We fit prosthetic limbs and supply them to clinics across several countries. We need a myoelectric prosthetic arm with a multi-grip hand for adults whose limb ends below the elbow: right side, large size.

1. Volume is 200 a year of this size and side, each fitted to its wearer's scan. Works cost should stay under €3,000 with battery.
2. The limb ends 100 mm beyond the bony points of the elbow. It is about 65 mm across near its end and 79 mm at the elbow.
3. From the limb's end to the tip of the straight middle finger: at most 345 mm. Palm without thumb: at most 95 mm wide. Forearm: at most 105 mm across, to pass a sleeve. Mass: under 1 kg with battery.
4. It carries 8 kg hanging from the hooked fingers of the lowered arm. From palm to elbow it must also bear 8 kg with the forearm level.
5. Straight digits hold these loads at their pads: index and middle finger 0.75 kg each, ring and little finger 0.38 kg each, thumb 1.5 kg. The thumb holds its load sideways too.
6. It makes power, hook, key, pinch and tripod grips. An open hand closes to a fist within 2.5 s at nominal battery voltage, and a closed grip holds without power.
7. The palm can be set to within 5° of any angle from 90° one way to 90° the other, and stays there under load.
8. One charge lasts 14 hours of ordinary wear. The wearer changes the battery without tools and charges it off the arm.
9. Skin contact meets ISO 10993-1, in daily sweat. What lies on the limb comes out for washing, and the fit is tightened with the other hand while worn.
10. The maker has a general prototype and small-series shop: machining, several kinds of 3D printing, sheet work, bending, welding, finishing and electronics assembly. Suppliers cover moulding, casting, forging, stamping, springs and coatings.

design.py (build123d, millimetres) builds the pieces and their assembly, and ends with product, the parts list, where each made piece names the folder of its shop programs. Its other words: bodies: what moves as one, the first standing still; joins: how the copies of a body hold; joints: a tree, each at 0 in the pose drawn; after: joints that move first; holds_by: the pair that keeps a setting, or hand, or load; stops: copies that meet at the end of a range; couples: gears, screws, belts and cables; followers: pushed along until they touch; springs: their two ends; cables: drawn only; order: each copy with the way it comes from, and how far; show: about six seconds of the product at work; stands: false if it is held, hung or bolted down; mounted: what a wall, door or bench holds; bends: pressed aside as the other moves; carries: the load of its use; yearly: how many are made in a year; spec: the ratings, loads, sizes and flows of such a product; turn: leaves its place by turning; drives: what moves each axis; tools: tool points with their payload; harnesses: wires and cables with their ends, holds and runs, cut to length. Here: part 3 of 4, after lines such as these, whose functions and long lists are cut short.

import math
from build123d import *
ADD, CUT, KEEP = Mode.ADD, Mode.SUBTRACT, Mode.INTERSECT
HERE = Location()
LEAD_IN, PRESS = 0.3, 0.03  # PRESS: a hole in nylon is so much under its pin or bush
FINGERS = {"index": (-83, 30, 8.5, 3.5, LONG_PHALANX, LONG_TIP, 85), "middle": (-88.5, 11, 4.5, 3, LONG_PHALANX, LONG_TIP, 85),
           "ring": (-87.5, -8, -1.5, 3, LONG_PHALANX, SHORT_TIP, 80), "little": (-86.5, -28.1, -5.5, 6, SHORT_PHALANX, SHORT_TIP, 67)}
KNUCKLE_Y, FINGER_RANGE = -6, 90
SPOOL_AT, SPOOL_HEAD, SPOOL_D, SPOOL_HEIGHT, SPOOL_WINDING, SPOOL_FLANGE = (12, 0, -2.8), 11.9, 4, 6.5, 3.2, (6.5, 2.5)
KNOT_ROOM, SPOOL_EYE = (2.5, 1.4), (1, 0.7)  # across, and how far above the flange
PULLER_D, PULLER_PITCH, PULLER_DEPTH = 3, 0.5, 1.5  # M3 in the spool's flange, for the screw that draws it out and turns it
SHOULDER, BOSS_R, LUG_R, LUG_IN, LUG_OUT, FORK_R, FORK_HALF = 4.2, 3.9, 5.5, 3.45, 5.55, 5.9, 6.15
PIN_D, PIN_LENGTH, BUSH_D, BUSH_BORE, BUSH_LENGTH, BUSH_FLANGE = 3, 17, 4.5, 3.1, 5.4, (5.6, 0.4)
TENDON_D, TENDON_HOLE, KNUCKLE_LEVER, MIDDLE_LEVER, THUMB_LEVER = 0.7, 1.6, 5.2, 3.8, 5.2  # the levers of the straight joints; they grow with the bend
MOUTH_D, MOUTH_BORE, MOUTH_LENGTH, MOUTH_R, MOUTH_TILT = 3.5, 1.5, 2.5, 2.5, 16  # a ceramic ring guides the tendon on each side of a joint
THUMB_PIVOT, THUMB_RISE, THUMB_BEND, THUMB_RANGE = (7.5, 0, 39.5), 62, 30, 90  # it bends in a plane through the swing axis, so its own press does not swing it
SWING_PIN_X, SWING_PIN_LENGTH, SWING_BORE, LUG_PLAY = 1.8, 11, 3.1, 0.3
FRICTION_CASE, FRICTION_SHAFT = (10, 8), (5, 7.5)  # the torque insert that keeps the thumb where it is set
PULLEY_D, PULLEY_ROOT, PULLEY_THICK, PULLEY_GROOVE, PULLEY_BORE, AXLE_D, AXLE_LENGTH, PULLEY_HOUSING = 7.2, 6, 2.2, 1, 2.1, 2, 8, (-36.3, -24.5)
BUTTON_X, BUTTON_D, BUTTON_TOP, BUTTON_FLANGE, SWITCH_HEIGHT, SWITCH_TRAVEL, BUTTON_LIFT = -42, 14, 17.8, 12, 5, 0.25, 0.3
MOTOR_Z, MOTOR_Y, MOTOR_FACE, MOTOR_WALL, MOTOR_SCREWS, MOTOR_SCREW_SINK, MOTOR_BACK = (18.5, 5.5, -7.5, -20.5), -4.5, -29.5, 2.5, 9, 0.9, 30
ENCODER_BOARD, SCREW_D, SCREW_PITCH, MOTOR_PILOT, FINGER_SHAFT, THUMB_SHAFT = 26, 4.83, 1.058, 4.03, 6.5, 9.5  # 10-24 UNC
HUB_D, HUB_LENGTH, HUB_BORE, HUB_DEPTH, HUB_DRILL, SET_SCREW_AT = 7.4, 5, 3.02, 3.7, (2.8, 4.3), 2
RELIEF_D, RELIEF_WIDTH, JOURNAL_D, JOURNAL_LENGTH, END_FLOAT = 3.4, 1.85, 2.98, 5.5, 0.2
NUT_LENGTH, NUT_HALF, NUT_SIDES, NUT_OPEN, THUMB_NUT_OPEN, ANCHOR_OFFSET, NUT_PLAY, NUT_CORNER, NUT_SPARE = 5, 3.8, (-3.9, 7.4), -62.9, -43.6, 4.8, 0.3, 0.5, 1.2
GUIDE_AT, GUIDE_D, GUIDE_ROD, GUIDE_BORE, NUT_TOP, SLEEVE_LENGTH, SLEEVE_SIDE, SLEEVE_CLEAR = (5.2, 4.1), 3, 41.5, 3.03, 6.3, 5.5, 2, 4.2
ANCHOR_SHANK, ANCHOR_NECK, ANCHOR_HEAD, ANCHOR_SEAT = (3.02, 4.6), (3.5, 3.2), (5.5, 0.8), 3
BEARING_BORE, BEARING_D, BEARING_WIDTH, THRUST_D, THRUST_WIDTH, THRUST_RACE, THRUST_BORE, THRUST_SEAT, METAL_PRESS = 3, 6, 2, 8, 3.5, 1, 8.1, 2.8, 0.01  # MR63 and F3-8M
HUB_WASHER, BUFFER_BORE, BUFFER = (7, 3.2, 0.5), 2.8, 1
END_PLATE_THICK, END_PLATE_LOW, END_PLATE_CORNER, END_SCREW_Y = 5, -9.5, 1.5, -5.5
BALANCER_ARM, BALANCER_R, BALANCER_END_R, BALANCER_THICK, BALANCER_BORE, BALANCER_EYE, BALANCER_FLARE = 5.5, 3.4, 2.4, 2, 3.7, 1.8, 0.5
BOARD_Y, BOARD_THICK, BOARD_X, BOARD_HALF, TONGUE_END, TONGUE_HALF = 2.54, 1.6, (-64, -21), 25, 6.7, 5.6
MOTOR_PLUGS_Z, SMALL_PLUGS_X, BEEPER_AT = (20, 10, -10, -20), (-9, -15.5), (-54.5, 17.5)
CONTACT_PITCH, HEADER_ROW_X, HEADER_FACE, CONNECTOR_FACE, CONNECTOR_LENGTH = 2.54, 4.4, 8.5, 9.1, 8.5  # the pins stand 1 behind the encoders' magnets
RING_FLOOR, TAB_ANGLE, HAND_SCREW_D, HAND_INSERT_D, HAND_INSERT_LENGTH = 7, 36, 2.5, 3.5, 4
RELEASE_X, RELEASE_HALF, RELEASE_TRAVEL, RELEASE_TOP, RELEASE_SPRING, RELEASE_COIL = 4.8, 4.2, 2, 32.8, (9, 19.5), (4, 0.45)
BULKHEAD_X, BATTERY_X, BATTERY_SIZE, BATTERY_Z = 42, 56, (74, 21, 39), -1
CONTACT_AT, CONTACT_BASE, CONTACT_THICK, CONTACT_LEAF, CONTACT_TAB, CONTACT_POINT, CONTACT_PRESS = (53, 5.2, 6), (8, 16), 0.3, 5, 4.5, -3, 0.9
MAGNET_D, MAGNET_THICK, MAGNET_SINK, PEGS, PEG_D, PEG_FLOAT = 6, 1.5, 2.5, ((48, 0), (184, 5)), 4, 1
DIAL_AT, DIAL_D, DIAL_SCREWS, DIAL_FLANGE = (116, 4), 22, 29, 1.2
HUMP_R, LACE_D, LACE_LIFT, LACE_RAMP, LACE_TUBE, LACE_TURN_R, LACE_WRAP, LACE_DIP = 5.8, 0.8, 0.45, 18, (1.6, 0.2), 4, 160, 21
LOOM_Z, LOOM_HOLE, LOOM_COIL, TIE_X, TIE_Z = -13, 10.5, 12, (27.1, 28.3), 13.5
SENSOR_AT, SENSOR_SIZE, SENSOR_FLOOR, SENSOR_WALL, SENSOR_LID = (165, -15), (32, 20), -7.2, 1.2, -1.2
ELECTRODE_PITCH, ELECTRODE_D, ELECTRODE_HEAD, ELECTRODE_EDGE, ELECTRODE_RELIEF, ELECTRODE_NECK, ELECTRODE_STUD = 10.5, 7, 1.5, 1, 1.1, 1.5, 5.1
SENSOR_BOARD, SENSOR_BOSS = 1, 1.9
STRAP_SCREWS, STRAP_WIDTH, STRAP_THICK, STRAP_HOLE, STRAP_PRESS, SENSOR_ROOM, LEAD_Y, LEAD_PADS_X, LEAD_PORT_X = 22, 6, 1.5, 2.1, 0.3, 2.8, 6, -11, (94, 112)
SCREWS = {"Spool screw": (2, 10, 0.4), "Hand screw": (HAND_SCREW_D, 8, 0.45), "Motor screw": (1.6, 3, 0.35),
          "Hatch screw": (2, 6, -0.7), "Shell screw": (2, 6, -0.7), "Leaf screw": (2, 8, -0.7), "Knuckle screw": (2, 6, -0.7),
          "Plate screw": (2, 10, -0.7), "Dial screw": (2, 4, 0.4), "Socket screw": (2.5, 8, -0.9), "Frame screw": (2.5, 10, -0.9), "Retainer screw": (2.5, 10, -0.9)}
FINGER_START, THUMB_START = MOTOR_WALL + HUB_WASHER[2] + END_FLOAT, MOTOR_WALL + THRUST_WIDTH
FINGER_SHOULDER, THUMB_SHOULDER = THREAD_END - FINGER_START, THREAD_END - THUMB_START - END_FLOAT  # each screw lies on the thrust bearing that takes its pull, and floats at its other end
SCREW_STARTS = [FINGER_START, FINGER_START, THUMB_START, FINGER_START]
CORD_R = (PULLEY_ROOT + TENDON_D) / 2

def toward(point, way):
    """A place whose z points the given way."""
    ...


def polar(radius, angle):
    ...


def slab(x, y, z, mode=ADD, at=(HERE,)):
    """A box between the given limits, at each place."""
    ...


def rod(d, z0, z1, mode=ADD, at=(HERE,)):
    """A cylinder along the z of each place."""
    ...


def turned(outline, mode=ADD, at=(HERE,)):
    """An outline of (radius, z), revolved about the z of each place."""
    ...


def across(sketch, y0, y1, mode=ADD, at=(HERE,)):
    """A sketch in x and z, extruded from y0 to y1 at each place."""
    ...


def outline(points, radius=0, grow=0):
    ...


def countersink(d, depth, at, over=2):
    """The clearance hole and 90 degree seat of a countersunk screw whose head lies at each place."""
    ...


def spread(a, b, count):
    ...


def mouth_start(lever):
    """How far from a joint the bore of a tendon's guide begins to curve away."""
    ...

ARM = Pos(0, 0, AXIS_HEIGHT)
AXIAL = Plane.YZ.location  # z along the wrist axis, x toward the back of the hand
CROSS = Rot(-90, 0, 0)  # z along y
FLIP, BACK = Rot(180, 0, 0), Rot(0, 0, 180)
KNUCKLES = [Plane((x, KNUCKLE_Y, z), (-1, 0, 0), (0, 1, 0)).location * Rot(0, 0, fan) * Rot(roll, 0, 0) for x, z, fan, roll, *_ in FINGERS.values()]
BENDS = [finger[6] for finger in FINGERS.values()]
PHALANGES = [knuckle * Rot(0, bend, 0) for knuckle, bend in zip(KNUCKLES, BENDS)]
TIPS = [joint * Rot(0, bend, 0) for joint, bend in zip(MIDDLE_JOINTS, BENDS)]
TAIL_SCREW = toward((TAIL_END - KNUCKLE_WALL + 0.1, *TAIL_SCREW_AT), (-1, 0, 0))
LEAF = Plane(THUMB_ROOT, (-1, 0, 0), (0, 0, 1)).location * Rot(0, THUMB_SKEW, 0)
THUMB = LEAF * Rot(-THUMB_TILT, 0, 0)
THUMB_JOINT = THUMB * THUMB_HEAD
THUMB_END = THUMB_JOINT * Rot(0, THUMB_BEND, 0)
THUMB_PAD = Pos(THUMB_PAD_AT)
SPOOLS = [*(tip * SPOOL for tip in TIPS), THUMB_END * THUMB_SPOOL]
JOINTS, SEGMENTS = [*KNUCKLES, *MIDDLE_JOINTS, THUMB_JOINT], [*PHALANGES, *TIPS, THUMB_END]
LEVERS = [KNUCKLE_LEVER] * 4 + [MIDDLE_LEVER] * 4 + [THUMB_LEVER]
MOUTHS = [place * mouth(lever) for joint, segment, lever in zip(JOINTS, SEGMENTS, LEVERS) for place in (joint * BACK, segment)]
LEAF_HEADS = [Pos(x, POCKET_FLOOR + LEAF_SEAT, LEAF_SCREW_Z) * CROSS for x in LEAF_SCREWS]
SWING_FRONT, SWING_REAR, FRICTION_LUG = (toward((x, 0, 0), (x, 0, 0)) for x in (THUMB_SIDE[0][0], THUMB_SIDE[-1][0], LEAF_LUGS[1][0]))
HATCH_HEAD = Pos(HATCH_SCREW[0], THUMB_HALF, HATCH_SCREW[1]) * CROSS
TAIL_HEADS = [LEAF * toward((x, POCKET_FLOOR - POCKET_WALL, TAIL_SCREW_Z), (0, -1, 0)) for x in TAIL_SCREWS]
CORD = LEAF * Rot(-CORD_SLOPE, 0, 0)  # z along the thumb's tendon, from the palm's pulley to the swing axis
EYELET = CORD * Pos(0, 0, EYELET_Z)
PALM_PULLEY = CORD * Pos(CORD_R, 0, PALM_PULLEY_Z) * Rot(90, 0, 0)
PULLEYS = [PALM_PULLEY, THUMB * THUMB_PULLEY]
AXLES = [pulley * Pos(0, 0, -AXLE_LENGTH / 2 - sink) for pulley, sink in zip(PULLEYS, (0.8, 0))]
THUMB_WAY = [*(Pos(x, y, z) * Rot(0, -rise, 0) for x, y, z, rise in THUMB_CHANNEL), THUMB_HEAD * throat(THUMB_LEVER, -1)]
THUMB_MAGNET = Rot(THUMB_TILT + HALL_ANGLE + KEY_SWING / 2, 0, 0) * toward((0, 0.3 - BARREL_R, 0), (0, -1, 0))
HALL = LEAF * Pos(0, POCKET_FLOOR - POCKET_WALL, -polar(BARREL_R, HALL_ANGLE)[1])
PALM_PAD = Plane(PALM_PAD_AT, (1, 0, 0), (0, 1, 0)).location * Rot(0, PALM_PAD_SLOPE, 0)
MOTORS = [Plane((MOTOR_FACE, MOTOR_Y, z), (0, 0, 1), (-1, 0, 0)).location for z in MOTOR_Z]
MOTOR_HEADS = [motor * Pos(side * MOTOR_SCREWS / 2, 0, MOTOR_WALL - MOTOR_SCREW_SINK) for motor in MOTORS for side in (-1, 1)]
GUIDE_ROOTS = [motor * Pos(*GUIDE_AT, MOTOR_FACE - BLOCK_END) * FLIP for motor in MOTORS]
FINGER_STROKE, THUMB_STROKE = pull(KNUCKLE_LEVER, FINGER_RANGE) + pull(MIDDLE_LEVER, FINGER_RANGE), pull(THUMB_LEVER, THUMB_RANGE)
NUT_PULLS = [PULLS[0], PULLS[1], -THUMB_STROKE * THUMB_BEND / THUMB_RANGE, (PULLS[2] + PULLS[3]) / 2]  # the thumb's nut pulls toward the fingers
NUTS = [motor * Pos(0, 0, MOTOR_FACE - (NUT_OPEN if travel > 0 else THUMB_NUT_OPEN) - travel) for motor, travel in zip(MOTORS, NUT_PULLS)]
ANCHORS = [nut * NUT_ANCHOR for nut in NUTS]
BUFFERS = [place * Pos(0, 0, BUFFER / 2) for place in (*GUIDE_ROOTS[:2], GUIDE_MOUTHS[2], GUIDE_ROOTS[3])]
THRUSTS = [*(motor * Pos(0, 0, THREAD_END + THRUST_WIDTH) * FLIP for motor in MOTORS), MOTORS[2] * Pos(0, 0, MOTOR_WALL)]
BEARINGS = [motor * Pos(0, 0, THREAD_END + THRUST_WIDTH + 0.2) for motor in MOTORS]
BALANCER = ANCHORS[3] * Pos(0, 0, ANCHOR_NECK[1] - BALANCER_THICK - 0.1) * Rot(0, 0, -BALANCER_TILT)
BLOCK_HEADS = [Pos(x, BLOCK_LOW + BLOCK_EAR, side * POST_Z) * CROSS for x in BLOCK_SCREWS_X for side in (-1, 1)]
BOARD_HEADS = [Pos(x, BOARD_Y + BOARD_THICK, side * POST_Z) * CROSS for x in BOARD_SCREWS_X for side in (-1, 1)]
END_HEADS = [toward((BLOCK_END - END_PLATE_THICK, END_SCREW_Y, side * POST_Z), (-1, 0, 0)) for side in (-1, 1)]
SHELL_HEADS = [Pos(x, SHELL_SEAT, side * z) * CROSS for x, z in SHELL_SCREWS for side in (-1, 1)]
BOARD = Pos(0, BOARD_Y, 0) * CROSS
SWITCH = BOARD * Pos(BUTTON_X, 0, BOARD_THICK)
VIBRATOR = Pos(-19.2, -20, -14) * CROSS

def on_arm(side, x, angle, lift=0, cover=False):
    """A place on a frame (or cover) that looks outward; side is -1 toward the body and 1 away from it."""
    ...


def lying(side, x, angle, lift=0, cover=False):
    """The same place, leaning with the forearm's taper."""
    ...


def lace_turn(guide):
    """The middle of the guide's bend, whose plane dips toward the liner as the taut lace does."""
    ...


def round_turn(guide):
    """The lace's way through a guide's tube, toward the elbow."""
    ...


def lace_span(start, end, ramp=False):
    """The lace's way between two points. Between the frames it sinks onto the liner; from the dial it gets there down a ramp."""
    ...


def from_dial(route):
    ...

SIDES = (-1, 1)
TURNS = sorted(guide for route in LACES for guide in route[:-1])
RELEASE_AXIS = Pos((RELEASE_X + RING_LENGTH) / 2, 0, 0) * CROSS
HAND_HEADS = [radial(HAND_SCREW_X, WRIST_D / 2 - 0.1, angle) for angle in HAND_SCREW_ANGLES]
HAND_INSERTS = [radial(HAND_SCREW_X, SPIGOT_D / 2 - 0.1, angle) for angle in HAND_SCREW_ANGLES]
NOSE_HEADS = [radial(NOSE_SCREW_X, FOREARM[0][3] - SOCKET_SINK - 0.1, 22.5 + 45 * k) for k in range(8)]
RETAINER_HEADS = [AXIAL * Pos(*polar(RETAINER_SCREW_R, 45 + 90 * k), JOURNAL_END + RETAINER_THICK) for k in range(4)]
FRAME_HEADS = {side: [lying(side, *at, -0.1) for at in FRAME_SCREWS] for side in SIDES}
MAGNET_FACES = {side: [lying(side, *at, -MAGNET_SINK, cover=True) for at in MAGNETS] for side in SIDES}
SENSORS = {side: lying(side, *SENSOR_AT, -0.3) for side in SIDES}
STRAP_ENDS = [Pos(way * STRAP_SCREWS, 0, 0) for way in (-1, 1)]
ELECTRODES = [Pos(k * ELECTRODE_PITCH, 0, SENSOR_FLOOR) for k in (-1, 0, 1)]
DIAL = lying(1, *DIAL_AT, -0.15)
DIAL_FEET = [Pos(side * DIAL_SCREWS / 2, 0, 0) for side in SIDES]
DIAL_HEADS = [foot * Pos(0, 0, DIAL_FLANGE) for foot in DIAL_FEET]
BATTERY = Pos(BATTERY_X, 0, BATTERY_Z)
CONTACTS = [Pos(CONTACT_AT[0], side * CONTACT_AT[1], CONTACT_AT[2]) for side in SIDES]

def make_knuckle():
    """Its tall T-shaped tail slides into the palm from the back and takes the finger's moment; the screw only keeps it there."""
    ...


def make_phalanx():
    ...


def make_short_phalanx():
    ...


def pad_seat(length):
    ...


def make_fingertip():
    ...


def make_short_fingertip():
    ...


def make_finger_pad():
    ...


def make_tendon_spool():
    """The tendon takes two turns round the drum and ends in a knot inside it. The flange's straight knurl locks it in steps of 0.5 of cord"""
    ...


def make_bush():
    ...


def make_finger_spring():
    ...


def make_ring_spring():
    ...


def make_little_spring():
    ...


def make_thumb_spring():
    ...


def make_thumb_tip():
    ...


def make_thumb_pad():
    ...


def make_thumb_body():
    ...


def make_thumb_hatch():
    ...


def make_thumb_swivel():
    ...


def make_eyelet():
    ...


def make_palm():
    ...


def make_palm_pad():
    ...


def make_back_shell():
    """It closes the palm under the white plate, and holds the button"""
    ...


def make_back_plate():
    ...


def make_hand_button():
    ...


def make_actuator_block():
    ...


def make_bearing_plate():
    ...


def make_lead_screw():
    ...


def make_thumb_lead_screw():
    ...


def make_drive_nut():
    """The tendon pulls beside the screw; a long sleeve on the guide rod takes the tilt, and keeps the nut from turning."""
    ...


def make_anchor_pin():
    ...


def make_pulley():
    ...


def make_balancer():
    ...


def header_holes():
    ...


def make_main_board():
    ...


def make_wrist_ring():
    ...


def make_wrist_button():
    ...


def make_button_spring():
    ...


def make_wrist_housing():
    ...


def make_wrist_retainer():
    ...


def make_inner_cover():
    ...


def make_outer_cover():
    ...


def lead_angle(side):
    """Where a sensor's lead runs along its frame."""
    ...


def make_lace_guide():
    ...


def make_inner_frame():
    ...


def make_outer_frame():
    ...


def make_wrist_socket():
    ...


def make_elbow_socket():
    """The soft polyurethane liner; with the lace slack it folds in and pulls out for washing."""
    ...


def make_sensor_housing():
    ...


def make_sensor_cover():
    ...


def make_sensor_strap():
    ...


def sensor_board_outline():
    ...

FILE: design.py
def make_sensor_board():
    with BuildPart() as board:
        extrude(outline(sensor_board_outline(), 1.5), amount=SENSOR_BOARD, dir=(0, 0, 1))
        rod(2.2, 0, 20, CUT, ELECTRODES)
    return board.part


def make_electrode():
    with BuildPart() as electrode:
        turned([(0, -ELECTRODE_HEAD), (ELECTRODE_D / 2, -ELECTRODE_HEAD), (ELECTRODE_D / 2, 0), (ELECTRODE_NECK / 2, 0), (ELECTRODE_NECK / 2, ELECTRODE_RELIEF), (1, ELECTRODE_RELIEF), (1, ELECTRODE_STUD - LEAD_IN),
                (1 - LEAD_IN, ELECTRODE_STUD), (0, ELECTRODE_STUD)])  # M2
        fillet(electrode.faces().sort_by(Axis.Z)[0].edges(), ELECTRODE_EDGE)
    return electrode.part


# Bought parts

def make_countersunk(d, length):
    with BuildPart() as screw:
        turned([(0, 0), (0.95 * d, 0), (0.95 * d, -0.2), (d / 2, -0.2 - 0.45 * d), (d / 2, 0.2 - length), (d / 2 - 0.2, -length), (0, -length)])
        with BuildSketch():
            RegularPolygon(0.325 * d, 6, major_radius=False)
        extrude(amount=-0.45 * d, mode=CUT)
    return screw.part


def make_board_screw():
    with BuildPart() as screw:
        turned([(0, 1.8), (1.4, 1.8), (2.1, 1.05), (2.1, 0), (1.1, 0), (1.1, -4.75), (0.2, -6.5), (0, -6.5)])
        slab((-1, 1), (-0.25, 0.25), (0.85, 2), CUT, [HERE, Rot(0, 0, 90)])
    return screw.part


def make_strap_screw():
    with BuildPart() as screw:
        turned([(0, 0.5), (2, 0.5), (2.25, 0.3), (2.25, 0), (1, 0), (1, -3.8), (0.8, -4), (0, -4)])
        slab((-0.7, 0.7), (-0.2, 0.2), (-0.4, 1), CUT, [HERE, Rot(0, 0, 90)])
    return screw.part


def make_set_screw():
    with BuildPart() as screw:
        turned([(0, 0), (1, 0), (1, -2.25), (0.75, -2.5), (0, -2.5)])
        with BuildSketch():
            RegularPolygon(0.45, 6, major_radius=False)
        extrude(amount=-1, mode=CUT)
    return screw.part


def make_electrode_nut():
    with BuildPart() as nut:
        with BuildSketch():
            RegularPolygon(2, 6, major_radius=False)
            Circle(1, mode=CUT)
        extrude(amount=1.6)
    return nut.part


def make_disc(d, length):
    """A plain pin, a magnet or the vibrator."""
    with BuildPart() as disc:
        rod(d, 0, length)
        chamfer(disc.edges().filter_by(GeomType.CIRCLE), 0.2)
    return disc.part


def make_knurled_pin(length):
    with BuildPart() as pin:
        add(make_disc(PIN_D, length))
        rod(PIN_D + 0.05, length - 2.2, length - 0.3)  # the ridges stand 3.15 across and cut their own way into the nylon
        rod(0.2, length - 2.2, length, CUT, [Pos(*polar(PIN_D / 2, 30 * k), 0) for k in range(12)])
    return pin.part


def make_sleeve(d, bore, z0, z1):
    """An insert or a bearing's ring."""
    with BuildPart() as sleeve:
        rod(d, z0, z1)
        rod(bore, z0, z1, CUT)
    return sleeve.part


def make_gear_motor():
    with BuildPart() as motor:
        slab((-6, 6), (-5, 5), (-1.5, 0))
        slab((-6, 6), (-5, 5), (-9, -8))
        rod(2, -8, -1.5, ADD, [Pos(4.9, -3.9, 0), Pos(-4.9, 3.9, 0)])
        rod(5.8, -8, -5, ADD, [Pos(-1.8, -1.8, 0)])
        rod(4, 0, 0.8)
        rod(3.06, -2, 2, CUT)
        rod(1.6, -2, 2, CUT, [Pos(side * MOTOR_SCREWS / 2, 0, 0) for side in SIDES])
        with BuildSketch(Plane.XY.offset(-9)):
            Circle(6)
            Rectangle(13, 10, mode=KEEP)
        extrude(amount=-15)
        rod(5, -25, -24)
        slab((-6, 6), (-5, 5), (-ENCODER_BOARD - 0.8, -25))
        rod(1, -MOTOR_BACK, -25)
        rod(7.6, -MOTOR_BACK, 2 - MOTOR_BACK)  # the encoder's magnet
    return motor.part


def make_motor_shaft(length):
    with BuildPart() as shaft:
        rod(3, -4.5, length)
        slab((-2, 2), (1, 2), (1, 10), CUT)
        rod(7, -4.5, -1.7)
    return shaft.part


def make_thrust_race():
    """The turning race of a thrust bearing, with its balls and cage."""
    with BuildPart() as race:
        rod(THRUST_D - 0.2, THRUST_WIDTH - THRUST_RACE, THRUST_WIDTH)
        rod(THRUST_D - 0.6, THRUST_RACE, THRUST_WIDTH - THRUST_RACE)
        rod(BEARING_BORE, 0, THRUST_WIDTH, CUT)
    return race.part


def make_buffer():
    with BuildPart() as ring:
        Torus((BUFFER_BORE + BUFFER) / 2, BUFFER / 2)  # stretched onto its guide rod
    return ring.part


def make_tendon_guide():
    with BuildPart() as ring:
        add(make_disc(MOUTH_D, MOUTH_LENGTH).moved(Pos(0, 0, -MOUTH_LENGTH / 2)))
        Torus(MOUTH_BORE / 2 + MOUTH_R, MOUTH_R, mode=KEEP)
    return ring.part


def make_friction_case():
    with BuildPart() as case:
        add(make_disc(*FRICTION_CASE))
        rod(FRICTION_SHAFT[0] + 0.04, 0, FRICTION_CASE[1], CUT)
    return case.part


def make_switch():
    with BuildPart() as switch:
        slab((-3, 3), (-3, 3), (0, 3.5))
        slab((-4.5, 4.5), (-0.35, 0.35), (0, 0.3), ADD, [Pos(0, side * 2.25, 0) for side in SIDES])
        rod(3.7, 2.7 - SWITCH_TRAVEL, 4, CUT)
    return switch.part


def make_switch_plunger():
    with BuildPart() as plunger:
        rod(3.5, 2.7, SWITCH_HEIGHT)
    return plunger.part


def contacts():
    """The eight contacts of the wrist, each as a place on the wrist axis' side and the x of its hole in the board."""
    return [(Pos(0, CONTACT_PITCH / 2 + x - HEADER_ROW_X, -y), x) for x, y in header_holes()]


def make_hand_header():
    with BuildPart() as header:
        slab((HEADER_FACE - 2.5, HEADER_FACE), (-CONTACT_PITCH, CONTACT_PITCH), (-2 * CONTACT_PITCH, 2 * CONTACT_PITCH))
        for place, x in contacts():
            slab((x - 0.32, HEADER_FACE + 6), (-0.32, 0.32), (-0.32, 0.32), ADD, [place])
            slab((x - 0.32, x + 0.32), (0, BOARD_Y + 2.8 - place.position.Y), (-0.32, 0.32), ADD, [place])
    return header.part

def make_wrist_connector():
    back, places = CONNECTOR_FACE + CONNECTOR_LENGTH, [place for place, _ in contacts()]
    with BuildPart() as connector:
        slab((CONNECTOR_FACE, back), (-CONTACT_PITCH, CONTACT_PITCH), (-2 * CONTACT_PITCH, 2 * CONTACT_PITCH))
        slab((CONNECTOR_FACE, CONNECTOR_FACE + 6.5), (-0.33, 0.33), (-0.33, 0.33), CUT, places)
        slab((back, back + 2), (-0.2, 0.2), (-0.3, 0.3), ADD, places)
    return connector.part


def make_hall_switch():
    with BuildPart() as sensor:
        slab((-1.6, 1.6), (-1.5, 0), (-2, 2))
        chamfer(sensor.faces().sort_by(Axis.Y)[-1].edges().filter_by(Axis.X), 0.6)
        slab((-5.5, -1.6), (-1.4, -0.3), (-1.8, 1.8))  # sleeved legs
    return sensor.part


def make_battery():
    with BuildPart() as pack:
        with BuildSketch(Plane.YZ):
            SlotOverall(BATTERY_SIZE[2], BATTERY_SIZE[1], rotation=90)
        extrude(amount=BATTERY_SIZE[0])
        fillet([edge for face in pack.faces().filter_by(Axis.X) for edge in face.edges()], 1.5)
        top = BATTERY_SIZE[2] / 2
        across(outline([(36, top - 2), (36, top + 4), (64, top + 11), (64, top + 10.4), (36.6, top + 3.5), (36.6, top - 2)]), -5, 5)  # pull tab
    return pack.part


def make_battery_contact():
    """A base, a leaf whose slope leads the pack in, and a solder tab."""
    (wide, high), t, reach = CONTACT_BASE, CONTACT_THICK, BATTERY_X - CONTACT_AT[0] + CONTACT_PRESS
    with BuildPart() as contact:
        slab((0, t), (-wide / 2, wide / 2), (-high / 2, high / 2))
        across(outline([(0, high / 2), (1, high / 2), (reach, CONTACT_POINT), (reach - 1.5, CONTACT_POINT - 2.5), (reach - 1.5 - t, CONTACT_POINT - 2.4), (reach - t, CONTACT_POINT),
                        (1.1 - t, high / 2 - t), (0, high / 2 - t)]), -CONTACT_LEAF / 2, CONTACT_LEAF / 2)
        slab((-CONTACT_TAB, 0), (-1.2, 1.2), (3, 3 + t))
    return contact.part


def make_dial_base():
    with BuildPart() as base:
        with BuildSketch():
            SlotCenterToCenter(DIAL_SCREWS, 6)
        extrude(amount=DIAL_FLANGE)
        rod(DIAL_D - 2, 0, 4.5)
        rod(8, 4.5, 8)
        countersink(2, 3, DIAL_HEADS)
    return base.part


def make_dial_knob():
    with BuildPart() as knob:
        rod(DIAL_D, 4.6, 10.5)
        fillet(knob.faces().sort_by(Axis.Z)[-1].edges(), 1.2)
        rod(8.1, 4, 8.1, CUT)
        rod(2, 4, 11, CUT, [Pos(*polar(DIAL_D / 2 + 0.4, 20 * k), 0) for k in range(18)])
    return knob.part


if __name__ == "__main__":
    knuckle, first, tip, short_tip, pad, spool, spring = (make() for make in (make_knuckle, make_phalanx, make_fingertip, make_short_fingertip, make_finger_pad, make_tendon_spool, make_finger_spring))
    motor, spindle, nut, anchor, set_screw, pulley, buffer = (make() for make in (make_gear_motor, make_lead_screw, make_drive_nut, make_anchor_pin, make_set_screw, make_pulley, make_buffer))
    shaft, axle, washer = make_motor_shaft(FINGER_SHAFT), make_disc(AXLE_D, AXLE_LENGTH), make_sleeve(*HUB_WASHER[:2], 0, HUB_WASHER[2])
    housing, lid, strap, sensor_board, electrode, electrode_nut = (make() for make in (make_sensor_housing, make_sensor_cover, make_sensor_strap, make_sensor_board, make_electrode, make_electrode_nut))
    screws = {name: make_countersunk(d, length) for name, (d, length, _) in SCREWS.items()}
    bush, board_screw, insert, guide_rod = make_bush(), make_board_screw(), make_sleeve(3, 2, -3, 0), make_disc(GUIDE_D, GUIDE_ROD)
    joint_pin, swing_pin, magnet = make_knurled_pin(PIN_LENGTH), make_knurled_pin(SWING_PIN_LENGTH), make_disc(MAGNET_D, MAGNET_THICK)
    inner_ring, outer_ring = make_sleeve(3.9, BEARING_BORE, 0, BEARING_WIDTH), make_sleeve(BEARING_D, 4.2, 0, BEARING_WIDTH)
    turning_race, fixed_race = make_thrust_race(), make_sleeve(THRUST_D, BEARING_BORE + 0.2, 0, THRUST_RACE)
    tendon_guide, lace_tube = make_tendon_guide(), make_lace_guide()
    sensors = [ARM * SENSORS[side] for side in SIDES]
    assembly = Compound(children=[
        ARM * make_wrist_socket(),  # Wrist socket-1
        ARM * make_elbow_socket(),  # Elbow socket-1
        ARM * make_inner_frame(),  # Inner frame-1
        ARM * make_outer_frame(),  # Outer frame-1
        *[ARM * lace_turn(guide) * lace_tube for guide in TURNS],  # Lace guide
        *[ARM * place * screws["Frame screw"] for side in SIDES for place in FRAME_HEADS[side]],  # Frame screw
        ARM * make_inner_cover(),  # Inner cover-1
        ARM * make_outer_cover(),  # Outer cover-1
        *[ARM * place * turn * magnet for turn in (FLIP, HERE) for side in SIDES for place in MAGNET_FACES[side]],  # Cover magnet
        ARM * DIAL * make_dial_base(),  # Dial base-1
        ARM * DIAL * make_dial_knob(),  # Dial knob-1
        *[ARM * DIAL * place * screws["Dial screw"] for place in DIAL_HEADS],  # Dial screw
        ARM * BATTERY * make_battery(),  # Battery-1
        *[ARM * place * make_battery_contact() for place in CONTACTS],  # Battery contact
        *[place * housing for place in sensors],  # Sensor housing
        *[place * lid for place in sensors],  # Sensor cover
        *[place * strap for place in sensors],  # Sensor strap
        *[place * Pos(0, 0, SENSOR_FLOOR + SENSOR_BOSS) * sensor_board for place in sensors],  # Sensor board
        *[place * spot * electrode for place in sensors for spot in ELECTRODES],  # Electrode
        *[place * spot * Pos(0, 0, SENSOR_BOSS + SENSOR_BOARD) * electrode_nut for place in sensors for spot in ELECTRODES],  # Electrode nut
        *[place * end * Pos(0, 0, STRAP_THICK) * make_strap_screw() for place in sensors for end in STRAP_ENDS],  # Strap screw
        *[place * end * insert for place in sensors for end in STRAP_ENDS],  # Insert
        *[ARM * DIAL * foot * insert for foot in DIAL_FEET],  # Insert
        ARM * make_wrist_housing(),  # Wrist housing-1
        *[ARM * place * screws["Socket screw"] for place in NOSE_HEADS],  # Socket screw
        ARM * make_wrist_ring(),  # Wrist ring-1
        ARM * make_wrist_retainer(),  # Wrist retainer-1
        *[ARM * place * screws["Retainer screw"] for place in RETAINER_HEADS],  # Retainer screw
        ARM * make_wrist_button(),  # Wrist button-1
        ARM * RELEASE_AXIS * Pos(0, 0, RELEASE_SPRING[0]) * make_button_spring(),  # Button spring-1
        ARM * make_wrist_connector(),  # Wrist connector-1
        ARM * make_palm(),  # Palm-1
        *[ARM * place * make_sleeve(HAND_INSERT_D, HAND_SCREW_D, -HAND_INSERT_LENGTH, 0) for place in HAND_INSERTS],  # Hand insert
        *[ARM * place * screws["Hand screw"] for place in HAND_HEADS],  # Hand screw
        ARM * PALM_PAD * make_palm_pad(),  # Palm pad-1
        ARM * make_back_shell(),  # Back shell-1
        *[ARM * place * screws["Shell screw"] for place in SHELL_HEADS],  # Shell screw
        ARM * make_back_plate(),  # Back plate-1
        ARM * SWITCH * Pos(0, 0, SWITCH_HEIGHT) * make_hand_button(),  # Hand button-1
        *[ARM * place * knuckle for place in KNUCKLES],  # Knuckle
        *[ARM * place * TAIL_SCREW * screws["Knuckle screw"] for place in KNUCKLES],  # Knuckle screw
        *[ARM * place * first for place in PHALANGES[:3]],  # Phalanx
        ARM * PHALANGES[3] * make_short_phalanx(),  # Short phalanx-1
        *[ARM * place * tip for place in TIPS[:2]],  # Fingertip
        *[ARM * place * short_tip for place in TIPS[2:]],  # Short fingertip
        *[ARM * place * pad_seat(finger[5]) * pad for place, finger in zip(TIPS, FINGERS.values())],  # Finger pad
        *[ARM * place * spool for place in SPOOLS],  # Tendon spool
        *[ARM * place * Pos(0, 0, SPOOL_HEAD) * screws["Spool screw"] for place in SPOOLS[:4]],  # Spool screw
        *[ARM * place * tendon_guide for place in MOUTHS],  # Tendon guide
        *[ARM * place * CROSS * Pos(0, 0, -PIN_LENGTH / 2) * joint_pin for place in JOINTS],  # Joint pin
        *[ARM * place * turn * CROSS * Pos(0, 0, LUG_OUT) * bush for place in JOINTS for turn in (HERE, FLIP)],  # Bush
        *[ARM * JOINTS[k] * spring for k in (0, 1, 4, 5)],  # Finger spring
        *[ARM * JOINTS[k] * make_ring_spring() for k in (2, 6)],  # Ring finger spring
        *[ARM * JOINTS[k] * make_little_spring() for k in (3, 7)],  # Little finger spring
        ARM * THUMB_JOINT * make_thumb_spring(),  # Thumb spring-1
        ARM * LEAF * make_thumb_swivel(),  # Thumb swivel-1
        *[ARM * LEAF * place * screws["Leaf screw"] for place in LEAF_HEADS],  # Leaf screw
        *[ARM * place * make_board_screw() for place in TAIL_HEADS],  # Leaf tail screw
        ARM * THUMB * HATCH_HEAD * screws["Hatch screw"],  # Hatch screw-1
        ARM * THUMB * make_thumb_body(),  # Thumb body-1
        ARM * THUMB * make_thumb_hatch(),  # Thumb hatch-1
        ARM * THUMB * toward((SWING_PIN_X, 0, 0), (1, 0, 0)) * swing_pin,  # Swing pin-1
        ARM * THUMB * SWING_REAR * FLIP * make_friction_case(),  # Torque insert case-1
        ARM * LEAF * SWING_REAR * FLIP * make_disc(FRICTION_SHAFT[0], FRICTION_CASE[1] + FRICTION_SHAFT[1]),  # Torque insert shaft-1
        ARM * THUMB * THUMB_MAGNET * FLIP * make_disc(3, MAGNET_THICK),  # Thumb magnet-1
        ARM * HALL * make_hall_switch(),  # Hall switch-1
        ARM * THUMB_END * make_thumb_tip(),  # Thumb tip-1
        ARM * THUMB_END * THUMB_PAD * make_thumb_pad(),  # Thumb pad-1
        ARM * EYELET * make_eyelet(),  # Tendon eyelet-1
        ARM * make_actuator_block(),  # Actuator block-1
        *[ARM * place * make_board_screw() for place in BLOCK_HEADS],  # Block screw
        ARM * make_bearing_plate(),  # Bearing plate-1
        *[ARM * place * screws["Plate screw"] for place in END_HEADS],  # Plate screw
        *[ARM * MOTORS[k] * motor for k in (0, 1, 3)],  # Gear motor
        *[ARM * MOTORS[k] * shaft for k in (0, 1, 3)],  # Motor shaft
        ARM * MOTORS[2] * make_gear_motor(),  # Thumb gear motor-1
        ARM * MOTORS[2] * make_motor_shaft(THUMB_SHAFT),  # Thumb motor shaft-1
        *[ARM * place * Pos(0, 0, -END_PLATE_THICK) * guide_rod for place in GUIDE_ROOTS],  # Guide rod
        *[ARM * place * screws["Motor screw"] for place in MOTOR_HEADS],  # Motor screw
        *[ARM * MOTORS[k] * Pos(0, 0, FINGER_START) * spindle for k in (0, 1, 3)],  # Lead screw
        ARM * MOTORS[2] * Pos(0, 0, THUMB_START) * make_thumb_lead_screw(),  # Thumb lead screw-1
        *[ARM * MOTORS[k] * Pos(0, 0, MOTOR_WALL) * washer for k in (0, 1, 3)],  # Hub washer
        *[ARM * place * Pos(0, 3.5, start + SET_SCREW_AT) * CROSS * set_screw for place, start in zip(MOTORS, SCREW_STARTS)],  # Set screw
        *[ARM * place * inner_ring for place in BEARINGS],  # Bearing inner ring
        *[ARM * place * outer_ring for place in BEARINGS],  # Bearing outer ring
        *[ARM * place * turning_race for place in THRUSTS],  # Thrust bearing shaft race
        *[ARM * place * fixed_race for place in THRUSTS],  # Thrust bearing housing race
        *[ARM * place * buffer for place in BUFFERS],  # Nut buffer
        *[ARM * place * nut for place in NUTS],  # Drive nut
        *[ARM * place * anchor for place in ANCHORS],  # Anchor pin
        ARM * BALANCER * make_balancer(),  # Balancer-1
        *[ARM * place * pulley for place in PULLEYS],  # Tendon pulley
        *[ARM * place * axle for place in AXLES],  # Pulley axle
        ARM * BOARD * make_main_board(),  # Main board-1
        *[ARM * place * board_screw for place in BOARD_HEADS],  # Board screw
        ARM * make_hand_header(),  # Hand connector-1
        ARM * SWITCH * make_switch(),  # Switch body-1
        ARM * SWITCH * make_switch_plunger(),  # Switch plunger-1
        ARM * VIBRATOR * make_disc(10, 2.7),  # Vibrator-1
    ])


def copies(name, *numbers):
    return [f"{name}-{n}" for n in numbers]


def every(name, count):
    return copies(name, *range(1, count + 1))


def at(place, x=0, y=0, z=0):
    return [round(v, 3) for v in (ARM * place * Pos(x, y, z)).position]


def way(place, x=0, y=0, z=0):
    return [round(v, 5) for v in ((place * Pos(x, y, z)).position - place.position).normalized()]


def put(names, place=HERE, x=0, y=0, z=0):
    """A step of the order: the copies come from (x, y, z), as seen from the place."""
    return {"put": [names] if isinstance(names, str) else names, **({"from": way(place, x, y, z), "travel": round(math.hypot(x, y, z))} if x or y or z else {})}


def fit(names, places, travel=12):
    return [put(name, place, z=travel) for name, place in zip(names, places)]


def thread(male, d, pitch, start, end):
    return {"male": male, "d": d, "pitch": pitch, "from": list(start), "to": list(end)}


def made(name, material="PA12", finish="#1c1c1e plastic", **more):
    return name, {"folder": name.lower().replace(" ", "_"), "material": material, "finish": finish, **more}


def unit(name, material, finish, grams, **more):
    return {"bought": name, "material": material, "finish": finish, "grams": grams, **more}


def cord(d, finish, points):
    """A cord that runs straight from point to point; each is a body and a place on it."""
    spots = [Vector(point) for _, point in points]
    legs = [(b - a).normalized() for a, b in zip(spots, spots[1:])]
    lengths = [(b - a).length for a, b in zip(spots, spots[1:])]
    ways = [legs[0], *((a * p + b * q).normalized() for a, b, p, q in zip(legs, legs[1:], lengths, lengths[1:])), legs[-1]]
    return {"d": d, "finish": finish, "through": [[body, point, [round(v, 4) for v in heading]] for (body, point), heading in zip(points, ways)]}


NAMES = list(FINGERS)
CHANNELS = ["index", "middle", "thumb", "ring"]
FIRSTS, ENDS = every("Phalanx", 3) + ["Short phalanx-1"], every("Fingertip", 2) + every("Short fingertip", 2)
# The nine bending joints: four knuckles, four middle joints, the thumb
HINGES = [f"{name} knuckle" for name in NAMES] + [f"{name} joint" for name in NAMES] + ["thumb flexion"]
PARENTS = ["hand"] * 4 + [f"{name} phalanx" for name in NAMES] + ["thumb"]
CHILDREN = PARENTS[4:8] + [f"{name} tip" for name in NAMES] + ["thumb tip"]
LUGS, FORKS = every("Knuckle", 4) + FIRSTS + ["Thumb body-1"], FIRSTS + ENDS + ["Thumb tip-1"]
RETURNS = [*copies("Finger spring", 1, 2), "Ring finger spring-1", "Little finger spring-1", *copies("Finger spring", 3, 4), "Ring finger spring-2", "Little finger spring-2", "Thumb spring-1"]
RANGES = [[-bend, FINGER_RANGE - bend] for bend in BENDS * 2] + [[-THUMB_BEND, THUMB_RANGE - THUMB_BEND]]
DRIVEN = [0, 1, 8, 2]  # the joint that each motor is controlled by
NUT_RATES = [FINGER_STROKE / FINGER_RANGE] * 2 + [-THUMB_STROKE / THUMB_RANGE, NUT_PULLS[3] / BENDS[2]]
STATORS = ["Gear motor-1", "Gear motor-2", "Thumb gear motor-1", "Gear motor-3"]
SHAFTS = ["Motor shaft-1", "Motor shaft-2", "Thumb motor shaft-1", "Motor shaft-3"]
SPINDLES = ["Lead screw-1", "Lead screw-2", "Thumb lead screw-1", "Lead screw-3"]
FINGER_MOTOR = "micro metal gear motor 12 mm, high power, 63:1, 580 rpm at 7.4 V, 0.106 N m at 1.6 A, shaft 3 x 6.5, with encoder and leads"
THUMB_MOTOR = "micro metal gear motor 12 mm, high power, 100:1, 380 rpm at 7.4 V, 0.167 N m at 1.6 A, shaft 3 x 9.5, with encoder and leads"
MOTOR_THREADS = [thread(False, 1.6, 0.35, (side * MOTOR_SCREWS / 2, 0, 0), (side * MOTOR_SCREWS / 2, 0, -1.5)) for side in SIDES]
FRICTION_UNIT = "torque hinge insert 1.5 N m both ways, friction clips on a hardened shaft, knurled case 10 x 8, knurled shaft 5 x 7.5"  # 24 N across the open thumb's pad
THRUST_UNIT = "thrust ball bearing F3-8M, 3 x 8 x 3.5, static rating over 500 N"
BEARING_UNIT = "ball bearing MR63, 3 x 6 x 2"
MOTOR_AMPS, POLES = (1, 1, 0.6, 1), ("plus", "minus")
GRIP_AMPS = sum(MOTOR_AMPS) + 0.1
DIAL_UNIT = "ratchet lace dial 22 mm with its own pawl brake"
SWITCH_UNIT = "tactile switch 6 x 6 x 5, surface mount, 2.6 N"


def guide_step(n):
    return put(f"Tendon guide-{n}", MOUTHS[n - 1], z=6)


def lug_steps(k):
    """The tendon's guide, the spring and the bushes of a joint."""
    return [guide_step(2 * k + 1), put(RETURNS[k], JOINTS[k], x=18), put(f"Bush-{2 * k + 1}", JOINTS[k], y=12), put(f"Bush-{2 * k + 2}", JOINTS[k], y=-12)]


def fork_steps(k, *more):
    """The segment behind a joint is made ready, put on and pinned."""
    return [{"group": CHILDREN[k], "steps": [put(FORKS[k]), guide_step(2 * k + 2), *more]}, put(f"@{CHILDREN[k]}", SEGMENTS[k], x=25), put(f"Joint pin-{k + 1}", JOINTS[k], y=20)]


def thrust_bearing(n):
    return [f"Thrust bearing housing race-{n}", f"Thrust bearing shaft race-{n}"]


def finger_steps(k):
    tip = fork_steps(k + 4, put(f"Finger pad-{k + 1}", TIPS[k], z=-8), put(f"Tendon spool-{k + 1}", TIPS[k], z=-14), put(f"Spool screw-{k + 1}", TIPS[k], z=12))
    return [{"group": f"knuckle {k + 1}", "steps": [put(LUGS[k]), *lug_steps(k)]}, put(f"@knuckle {k + 1}", KNUCKLES[k], z=25), put(f"Knuckle screw-{k + 1}", KNUCKLES[k], x=-14),
            *fork_steps(k, *lug_steps(k + 4), *tip)]


def lace_steps(side):
    """Each tube is turned into its tunnel."""
    return [{**put(f"Lace guide-{n}", lace_turn(guide), z=8), "turn": {"at": at(lace_turn(guide)), "axis": way(lace_turn(guide), z=1), "angle": 180}}
            for n, guide in enumerate(TURNS, 1) if guide[0] == side]


def frame_steps(n, side, name):
    sensor, trio, pair = SENSORS[side], range(3 * n - 2, 3 * n + 1), (2 * n - 1, 2 * n)
    dial = [put(copies("Insert", 5, 6), DIAL, z=8), put(["Dial base-1", "Dial knob-1"], DIAL, z=10), put(every("Dial screw", 2), DIAL, z=14)]
    return [{"group": f"sensor {n}", "steps": [put(f"Sensor housing-{n}"), put(f"Sensor board-{n}", sensor, z=8), put(copies("Electrode", *trio), sensor, z=-8),
                                              put(copies("Electrode nut", *trio), sensor, z=8), put(f"Sensor cover-{n}", sensor, z=5)]},
            {"group": f"frame {n}", "steps": [put(name), *lace_steps(side), put(copies("Insert", *pair), sensor, z=8), *fit(copies("Cover magnet", *range(4 * n - 3, 4 * n + 1)), MAGNET_FACES[side]),
                                             put(f"@sensor {n}", sensor, z=15), put(f"Sensor strap-{n}", sensor, z=6), put(copies("Strap screw", *pair), sensor, z=8), *dial * (side > 0)]},
            put(f"@frame {n}", on_arm(side, *SENSOR_AT), z=70), *fit(copies("Frame screw", *range(4 * n - 3, 4 * n + 1)), FRAME_HEADS[side])]


def cover_steps(n, side, name):
    return [{"group": f"cover {n}", "steps": [put(name), *fit(copies("Cover magnet", *range(4 * n + 5, 4 * n + 9)), MAGNET_FACES[side], -8)]}, put(f"@cover {n}", y=70 * side)]


def past_joint(k, before=0, behind=0):
    """A tendon's way through the two guides of a joint; it comes and goes on at the given slopes."""
    r, half = MOUTH_R + TENDON_D / 2 + 0.02, -RANGES[k][0] / 2
    curve = lambda slope: [(mouth_start(LEVERS[k]) - s, c - r - LEVERS[k] + 0.02) for angle in ((slope, half) if slope < half else (half,)) for c, s in [polar(r, angle)]]
    return [*((PARENTS[k], at(JOINTS[k], -x, 0, z)) for x, z in curve(before)), *((CHILDREN[k], at(SEGMENTS[k], x, 0, z)) for x, z in reversed(curve(behind)))]


def winding(k, start):
    """A tendon's turns on its spool, down to the eye."""
    end, top = -720, SPOOL_WINDING - TENDON_D / 2 - 0.2
    return [(CHILDREN[k + 4], at(SPOOLS[k], *polar((SPOOL_D + TENDON_D) / 2 + 0.02, start + (end - start) * t), top + (SPOOL_EYE[1] - top) * t)) for t in spread(0, 1, 19)]


def finger_tendon(k):
    start = [(f"{NAMES[k]} nut", at(ANCHORS[k], 0, (ANCHOR_NECK[0] + TENDON_D) / 2, 2))]
    if k > 1:  # these two are the halves of one cord, which lies behind the pin and is threaded through both eyes of the balancer
        side, over, under = 1 if k == 2 else -1, -TENDON_D / 2, BALANCER_THICK + TENDON_D / 2
        start = [("ring nut", at(BALANCER, 0, -(ANCHOR_NECK[0] + TENDON_D) / 2, over)),
                 *(("balancer", at(BALANCER, side * (BALANCER_ARM - x), y, z)) for x, y, z in ((1.4, -0.4, over), (0.3, 0.3, BALANCER_THICK / 2), (0, 1.4, under), (0, BALANCER_R, under)))]
    return cord(TENDON_D, "#b8b8b0 plastic", [*start, *past_joint(k), *past_joint(k + 4, behind=30), *winding(k, 112)])


def thumb_tendon():
    wrap = [("hand", at(PALM_PULLEY, *polar(CORD_R, angle))) for angle in (285, 250, 215, 180)]
    return cord(TENDON_D, "#2a2a2a plastic", [("thumb nut", at(ANCHORS[2], 0, -(ANCHOR_NECK[0] + TENDON_D) / 2, 2.8)), *wrap, ("hand", at(CORD, z=-2.5)), ("thumb", at(PULLEYS[1], -CORD_R)),
                                              *(("thumb", at(THUMB * place)) for place in THUMB_WAY[:-1]), *past_joint(8, behind=15), *winding(4, 75)])


def lace(route):
    """From the dial through each guide's tube to the knot."""
    points = [place.position for place in from_dial(route)] + round_turn(route[0])
    knot = [(lace_turn(route[-1]) * Pos(x, 0, 0)).position for x in (0, LACE_TURN_R)]
    for inside in [*(round_turn(guide) for guide in route[1:-1]), knot]:
        points += [place.position for place in lace_span(points[-1], inside[0])] + inside
    return cord(LACE_D, "#303030 plastic", [("forearm", at(Pos(point))) for point in points])


def end(copy, by, place, spot, out, **more):
    return {"on": copy, "by": by, "at": at(place, *spot), "out": way(place, *out), **more}


def led(*spots):
    return [at(HERE, *spot) for spot in spots]


def motor_lead(n):
    z, plug = MOTOR_Z[n - 1], MOTOR_PLUGS_Z[n - 1]
    pads = z + max(-3.5, min(3.5, plug - z))
    cores = [(f"M{n}A", "red", MOTOR_AMPS[n - 1]), (f"M{n}B", "black", MOTOR_AMPS[n - 1]), ("+3V3", "blue", 0.01), (f"E{n}A", "yellow", 0.001), (f"E{n}B", "white", 0.001), ("GND", "green", 0.01)]
    return {"name": f"Motor lead {n}", "after": "Board screw-4",
            "ends": {"board": {"board": "Main board-1", "ref": f"J{n + 1}", "keyed": "each lead lies in line with its own socket"},
                     "motor": end(STATORS[n - 1], "lead", HERE, (MOTOR_FACE + ENCODER_BOARD, MOTOR_Y + 5, pads), (0, 1, 0), row=[0, 0, -1], pitch=0.8)},
            "runs": [["board", 21, *led((-10, 8.5, plug)), "motor"]],
            "wires": [[net, f"board.{pin}", f"motor.{pin}", f"AWG{28 if pin < 3 else 30} PTFE {colour}", amps] for pin, (net, colour, amps) in enumerate(cores, 1)]}


def palm_lead(name, socket, nets, source, side, x, amps):
    """Wires from the palm's floor, up its side wall and over the motors' leads to the board."""
    return {"name": name, "after": "Board screw-4", "ends": {"board": {"board": "Main board-1", "ref": socket}, "unit": source},
            "holds": {"wall": {"by": "glue", "on": "Palm-1", "at": at(HERE, -10, -2, side * 30.2), "along": [0, 1, 0], "after": source["on"]}},
            "runs": [["unit", 27, *led((-11, -13, side * 25)), "wall", 53, *led((-11, 9, side * 27), (x, 17, side * 8)), "board"]],
            "wires": [[net, f"unit.{pin}", f"board.{pin}", f"AWG32 PTFE {colour}", amps] for pin, (net, colour) in enumerate(nets, 1)]}


def sensor_plug(side):
    return (72, side * 13.5, 15)


def sensor_lead(n, side, frame):
    channel = lambda x, lift=-1: lying(side, x, lead_angle(side), lift)
    return {"name": f"Sensor lead {n}", "after": f"@frame {n}",
            "ends": {"pads": {"board": f"Sensor board-{n}", "ref": "J1", "by": "solder", "out": way(SENSORS[side], -1, 0, 0.35), "after": f"Sensor board-{n}"},
                     "plug": end("Wrist socket-1", "PicoBlade 3", HERE, sensor_plug(side), (1, 0, 0), row=[0, 0, 1], mates=f"Wrist loom.sensor{n}")},
            "holds": {name: {"by": "glue", "on": frame, "at": at(channel(x)), "along": way(channel(x), x=-1)} for name, x in (("window", 134), ("port", 117))},
            "runs": [{"via": ["pads", 21, "window", 17.3, "port", 62, at(channel(98, -7.5)), *led((88, side * 20, 5)), "plug"], "cover": "twisted"}],
            "wires": [[net, f"pads.{pin}", f"plug.{pin}", f"AWG30 PTFE {colour}", 0.002] for pin, (net, colour) in enumerate((("+3V3", "orange"), ("GND", "black"), (f"EMG>EMG{n}", "white")), 1)]}

def wrist_loom():
    """One and a half loose turns round the wrist's axis take up its half turn."""
    tails = CONNECTOR_FACE + CONNECTOR_LENGTH + 2
    coil = [at(AXIAL, *polar(LOOM_COIL, 90 + angle), TIE_X[1] + 1.5 + angle / 75) for angle in range(45, 480, 45)]
    sensors = [[net, f"wrist.{contact}", f"sensor{n}.{pin}", f"AWG30 silicone {colour}", 0.002] for n in (1, 2)
               for pin, (net, contact, colour) in enumerate((("+3V3", 7, "orange"), ("GND", 8, "black"), (f"EMG{n}", n + 4, "white")), 1)]
    supply = [[net, f"wrist.{pin}", f"{pole}.1", f"AWG26 silicone {colour}", GRIP_AMPS / 2] for net, pins, pole, colour in (("BAT+", (1, 2), "plus", "red"), ("GND", (3, 4), "minus", "black")) for pin in pins]
    return {"name": "Wrist loom", "after": "@wrist",
            "ends": {"wrist": end("Wrist connector-1", "solder", HERE, (tails, 0, 0), (1, 0, 0), after="Wrist connector-1", pins={str(8 - k): at(place, tails) for k, (place, _) in enumerate(contacts())}),
                     **{pole: end(f"Battery contact-{k + 1}", "solder", CONTACTS[k], (1 - CONTACT_TAB, 0, 3), (0, 0, -1)) for k, pole in enumerate(POLES)},
                     **{f"sensor{n}": end("Wrist socket-1", "PicoBlade 3", HERE, sensor_plug(side), (-1, 0, 0), row=[0, 0, 1], mates=f"Sensor lead {n}.plug", fitted_in_place=True,
                                          keyed="each lies on its own side of the pack") for n, side in enumerate(SIDES, 1)}},
            "holds": {"tie": {"tie": "Wrist retainer-1", "at": at(HERE, TIE_X[1] + 1.5, 0, TIE_Z), "along": [0, -1, 0], "after": "Retainer screw-4"},
                      "bulkhead": {"tie": "Wrist socket-1", "at": at(HERE, BULKHEAD_X - 1.8, 0, LOOM_Z - LOOM_HOLE / 2 + 1.65), "along": [1, 0, 0], "after": "Wrist socket-1"}},
            "runs": [["wrist", 30, *led((24, 3.5, 1.5), (27.5, 7.5, 9)), "tie", 118, *coil, "bulkhead"], *(["bulkhead", 36, pole] for pole in POLES),
                     *(["bulkhead", 66, *led((47.5, side * 9, -15), (52, side * 17, -6), (59, side * 16, 9)), f"sensor{n}"] for n, side in enumerate(SIDES, 1))],
            "wires": [*supply, *sensors]}


product = {
    "name": "Bionic prosthetic arm",
    "yearly": 200,  # of this size and side; frames and covers are made to measure, round a liner of stock size
    "pieces": {
        **dict(made(name) for name in ("Wrist socket", "Inner frame", "Outer frame", "Sensor housing", "Sensor cover", "Wrist housing", "Wrist ring", "Wrist retainer",
                                       "Wrist button", "Palm", "Back shell", "Knuckle", "Phalanx", "Short phalanx", "Fingertip", "Short fingertip", "Thumb swivel", "Thumb hatch", "Thumb tip",
                                       "Thumb body", "Actuator block")),
        **dict(made(name, "aluminium 6061-T6", "aluminium") for name in ("Bearing plate", "Balancer")),
        **dict(made(name, finish="white paint") for name in ("Inner cover", "Outer cover", "Back plate")),
        **dict(made(name, "rubber NBR", "black rubber") for name in ("Finger pad", "Thumb pad", "Palm pad")),
        **dict(made(name, "spring steel", "zinc steel") for name in ("Finger spring", "Ring finger spring", "Little finger spring", "Thumb spring", "Button spring")),
        **dict(made(name, "stainless steel 303", "stainless steel") for name in ("Anchor pin", "Tendon eyelet")),
        **dict(made(name, "FR4", "green plastic") for name in ("Main board", "Sensor board")),
        **dict([made("Hand button", "resin", "#dfe6ee plastic"), made("Bush", "acetal (POM)", "dark grey plastic"), made("Tendon pulley", "brass C360", "brass"),
                *(made(name, "stainless steel 303", "stainless steel", threads=[thread(True, SCREW_D, SCREW_PITCH, (0, 0, HUB_LENGTH + RELIEF_WIDTH), (0, 0, shoulder)),
                                                                                thread(False, 2, 0.4, (0, HUB_D / 2, SET_SCREW_AT), (0, HUB_BORE / 2, SET_SCREW_AT))])
                  for name, shoulder in (("Lead screw", FINGER_SHOULDER), ("Thumb lead screw", THUMB_SHOULDER))),
                made("Lace guide", "stainless steel 316", "stainless steel"), made("Elbow socket", "TPU", "#1c1c1e plastic"), made("Sensor strap", "silicone", "black rubber", flexible=True),
                made("Drive nut", "brass C360", "brass", threads=[thread(False, SCREW_D, SCREW_PITCH, (0, 0, NUT_LENGTH / 2), (0, 0, -NUT_LENGTH / 2))]),
                made("Tendon spool", "aluminium 6061-T6", "aluminium", threads=[thread(False, 2, 0.4, (0, 0, SPOOL_HEIGHT), (0, 0, KNOT_ROOM[1])),
                                                                                thread(False, PULLER_D, PULLER_PITCH, (0, 0, -SPOOL_FLANGE[1]), (0, 0, PULLER_DEPTH - SPOOL_FLANGE[1]))]),
                made("Electrode", "stainless steel 316", "stainless steel", threads=[thread(True, 2, 0.4, (0, 0, ELECTRODE_RELIEF), (0, 0, ELECTRODE_STUD))])]),
        **{name: unit(f"countersunk Torx screw ISO 14581 M{d} x {length}, A2" if pitch > 0 else f"countersunk thread-forming Torx screw for plastics {d} x {length}, A2",
                      "stainless steel 304", "stainless steel", round(0.006 * d * d * (length + 1), 2), threads=[thread(True, d, pitch, (0, 0, -0.2 - 0.45 * d), (0, 0, -length))])
           for name, (d, length, pitch) in SCREWS.items()},
        "Board screw": {"bought": "TAPPING 2.2x6.5"}, "Block screw": {"bought": "TAPPING 2.2x6.5"}, "Leaf tail screw": {"bought": "TAPPING 2.2x6.5"},
        "Insert": {"bought": "INSERT M2x3"}, "Hand insert": {"bought": f"INSERT M{HAND_SCREW_D}x{HAND_INSERT_LENGTH}"},
        "Set screw": {"bought": "ISO4026 M2x2.5"}, "Electrode nut": {"bought": "ISO4032 M2"},  # these, the motor screws and the spool screws go in with threadlocker
        **{name: unit(f"hinge pin {PIN_D} x {length}, hardened stainless, ground, blackened, one end straight-knurled", "stainless steel 420", "blackened steel", round(0.055 * length, 2))
           for name, length in (("Joint pin", PIN_LENGTH), ("Swing pin", SWING_PIN_LENGTH))},
        "Guide rod": unit(f"ground shaft {GUIDE_D} h6 x {GUIDE_ROD}, hardened stainless", "stainless steel 420", "stainless steel", 2.3),
        "Cover magnet": {"bought": f"MAGNET {MAGNET_D}x{MAGNET_THICK}"}, "Thumb magnet": {"bought": f"MAGNET 3x{MAGNET_THICK}"},
        "Bearing inner ring": unit(BEARING_UNIT, "hardened steel", "steel", 0.07), "Bearing outer ring": unit(BEARING_UNIT, "hardened steel", "steel", 0.13),
        "Thrust bearing shaft race": unit(THRUST_UNIT, "hardened steel", "steel", 0.55), "Thrust bearing housing race": unit(THRUST_UNIT, "hardened steel", "steel", 0.3),
        "Hub washer": unit("ptfe washer M3, 3.2 x 7 x 0.5", "ptfe", "white plastic", 0.033), "Nut buffer": {"bought": f"ORING {BUFFER_BORE}x{BUFFER}"},
        "Pulley axle": {"bought": f"ISO2338 {AXLE_D}x{AXLE_LENGTH}"},
        "Gear motor": unit(FINGER_MOTOR, "steel", "zinc steel", 10.5, threads=MOTOR_THREADS), "Motor shaft": unit(FINGER_MOTOR, "steel", "steel", 1.5),
        "Thumb gear motor": unit(THUMB_MOTOR, "steel", "zinc steel", 10.5, threads=MOTOR_THREADS), "Thumb motor shaft": unit(THUMB_MOTOR, "steel", "steel", 1.5),
        "Torque insert case": unit(FRICTION_UNIT, "steel", "blackened steel", 3.4), "Torque insert shaft": unit(FRICTION_UNIT, "hardened steel", "blackened steel", 2.4),
        "Tendon guide": unit(f"ceramic thread guide ring {MOUTH_BORE} x {MOUTH_D} x {MOUTH_LENGTH}, alumina, bore rounded and polished", "ceramic", "dark grey plastic", 0.07),
        "Dial base": unit(DIAL_UNIT, "PA6", "black plastic", 3), "Dial knob": unit(DIAL_UNIT, "PC", "black plastic", 3),
        "Switch body": unit(SWITCH_UNIT, "PA6", "black plastic", 0.25), "Switch plunger": unit(SWITCH_UNIT, "acetal (POM)", "grey plastic", 0.03),
        "Hand connector": unit("right-angle pin header 2 x 4, 2.54 mm, 3 A", "brass", "black plastic", 0.6),
        "Wrist connector": unit("pin socket 2 x 4, 2.54 mm, 3 A, solder tails", "PBT-GF30", "black plastic", 0.8),
        "Battery contact": unit("leaf spring battery contact 8 x 16 with solder tab, gold on nickel, 5 A, 10000 insertions", "phosphor bronze", "brass", 0.56, flexible=True),
        "Strap screw": unit("wafer head screw M2 x 4, head 4.5 x 0.5, A2", "stainless steel 304", "stainless steel", 0.14, threads=[thread(True, 2, 0.4, (0, 0, 0), (0, 0, -4))]),
        # The pack is charged in its own cradle. Its pads lie above the middle of one end, so that put in any other way it touches no contact
        "Battery": unit("cased lithium-ion pack 2S 18650, 7.4 V 2.6 Ah, with protection board, 5 A fuse, thermistor, contact pads and pull tab", "lithium cell", "#26262a plastic", 112),
        "Hall switch": unit("unipolar Hall switch TO-92S, 3.3 V, 5 mT, with leads", "PBT-GF30", "black plastic", 0.2),
        "Vibrator": unit("coin vibrator 10 x 2.7, 3 V 0.07 A, self-adhesive, with leads", "steel", "steel", 0.9),
    },
    "bodies": {
        "forearm": ["Wrist socket-1"],
        "hand": ["Wrist ring-1", "Wrist retainer-1", "Wrist connector-1", "Button spring-1", "Palm-1", "Palm pad-1", "Back shell-1", "Back plate-1", "Thumb swivel-1", "Torque insert shaft-1", "Hall switch-1",
                 "Tendon eyelet-1", "Actuator block-1", "Bearing plate-1", "Tendon pulley-1", "Pulley axle-1", "Main board-1", "Hand connector-1", "Switch body-1", "Vibrator-1", *every("Hand insert", 3),
                 *every("Hand screw", 3), *every("Hub washer", 3), *every("Thrust bearing housing race", 5), *every("Motor screw", 8), *every("Bush", 8), *RETURNS[:4], *STATORS,
                 *copies("Tendon guide", 1, 3, 5, 7),
                 *(copy for name in ("Leaf screw", "Leaf tail screw", "Plate screw") for copy in every(name, 2)),
                 *(copy for name in ("Retainer screw", "Knuckle", "Knuckle screw", "Block screw", "Guide rod", "Nut buffer", "Bearing outer ring", "Board screw", "Shell screw") for copy in every(name, 4))],
        **{CHILDREN[k]: [FIRSTS[k], f"Joint pin-{k + 1}", RETURNS[k + 4], *copies("Bush", 2 * k + 9, 2 * k + 10), *copies("Tendon guide", 2 * k + 2, 2 * k + 9)] for k in range(4)},
        **{CHILDREN[k + 4]: [ENDS[k], f"Joint pin-{k + 5}", f"Tendon guide-{2 * k + 10}", *(f"{name}-{k + 1}" for name in ("Finger pad", "Tendon spool", "Spool screw"))] for k in range(4)},
        "thumb": ["Thumb body-1", "Thumb hatch-1", "Hatch screw-1", "Torque insert case-1", "Thumb magnet-1", "Thumb spring-1", "Swing pin-1", "Tendon guide-17", "Tendon pulley-2", "Pulley axle-2", *copies("Bush", 17, 18)],
        "thumb tip": ["Thumb tip-1", "Thumb pad-1", "Joint pin-9", "Tendon spool-5", "Tendon guide-18"],
        **{f"{name} screw": [SHAFTS[k], SPINDLES[k], *(f"{piece}-{k + 1}" for piece in ("Set screw", "Bearing inner ring", "Thrust bearing shaft race")), *["Thrust bearing shaft race-5"] * (k == 2)]
           for k, name in enumerate(CHANNELS)},
        **{f"{name} nut": [f"Drive nut-{k + 1}", f"Anchor pin-{k + 1}"] for k, name in enumerate(CHANNELS)},
        "balancer": ["Balancer-1"], "wrist button": ["Wrist button-1"], "hand button": ["Hand button-1"], "switch": ["Switch plunger-1"], "dial": ["Dial knob-1"],
    },
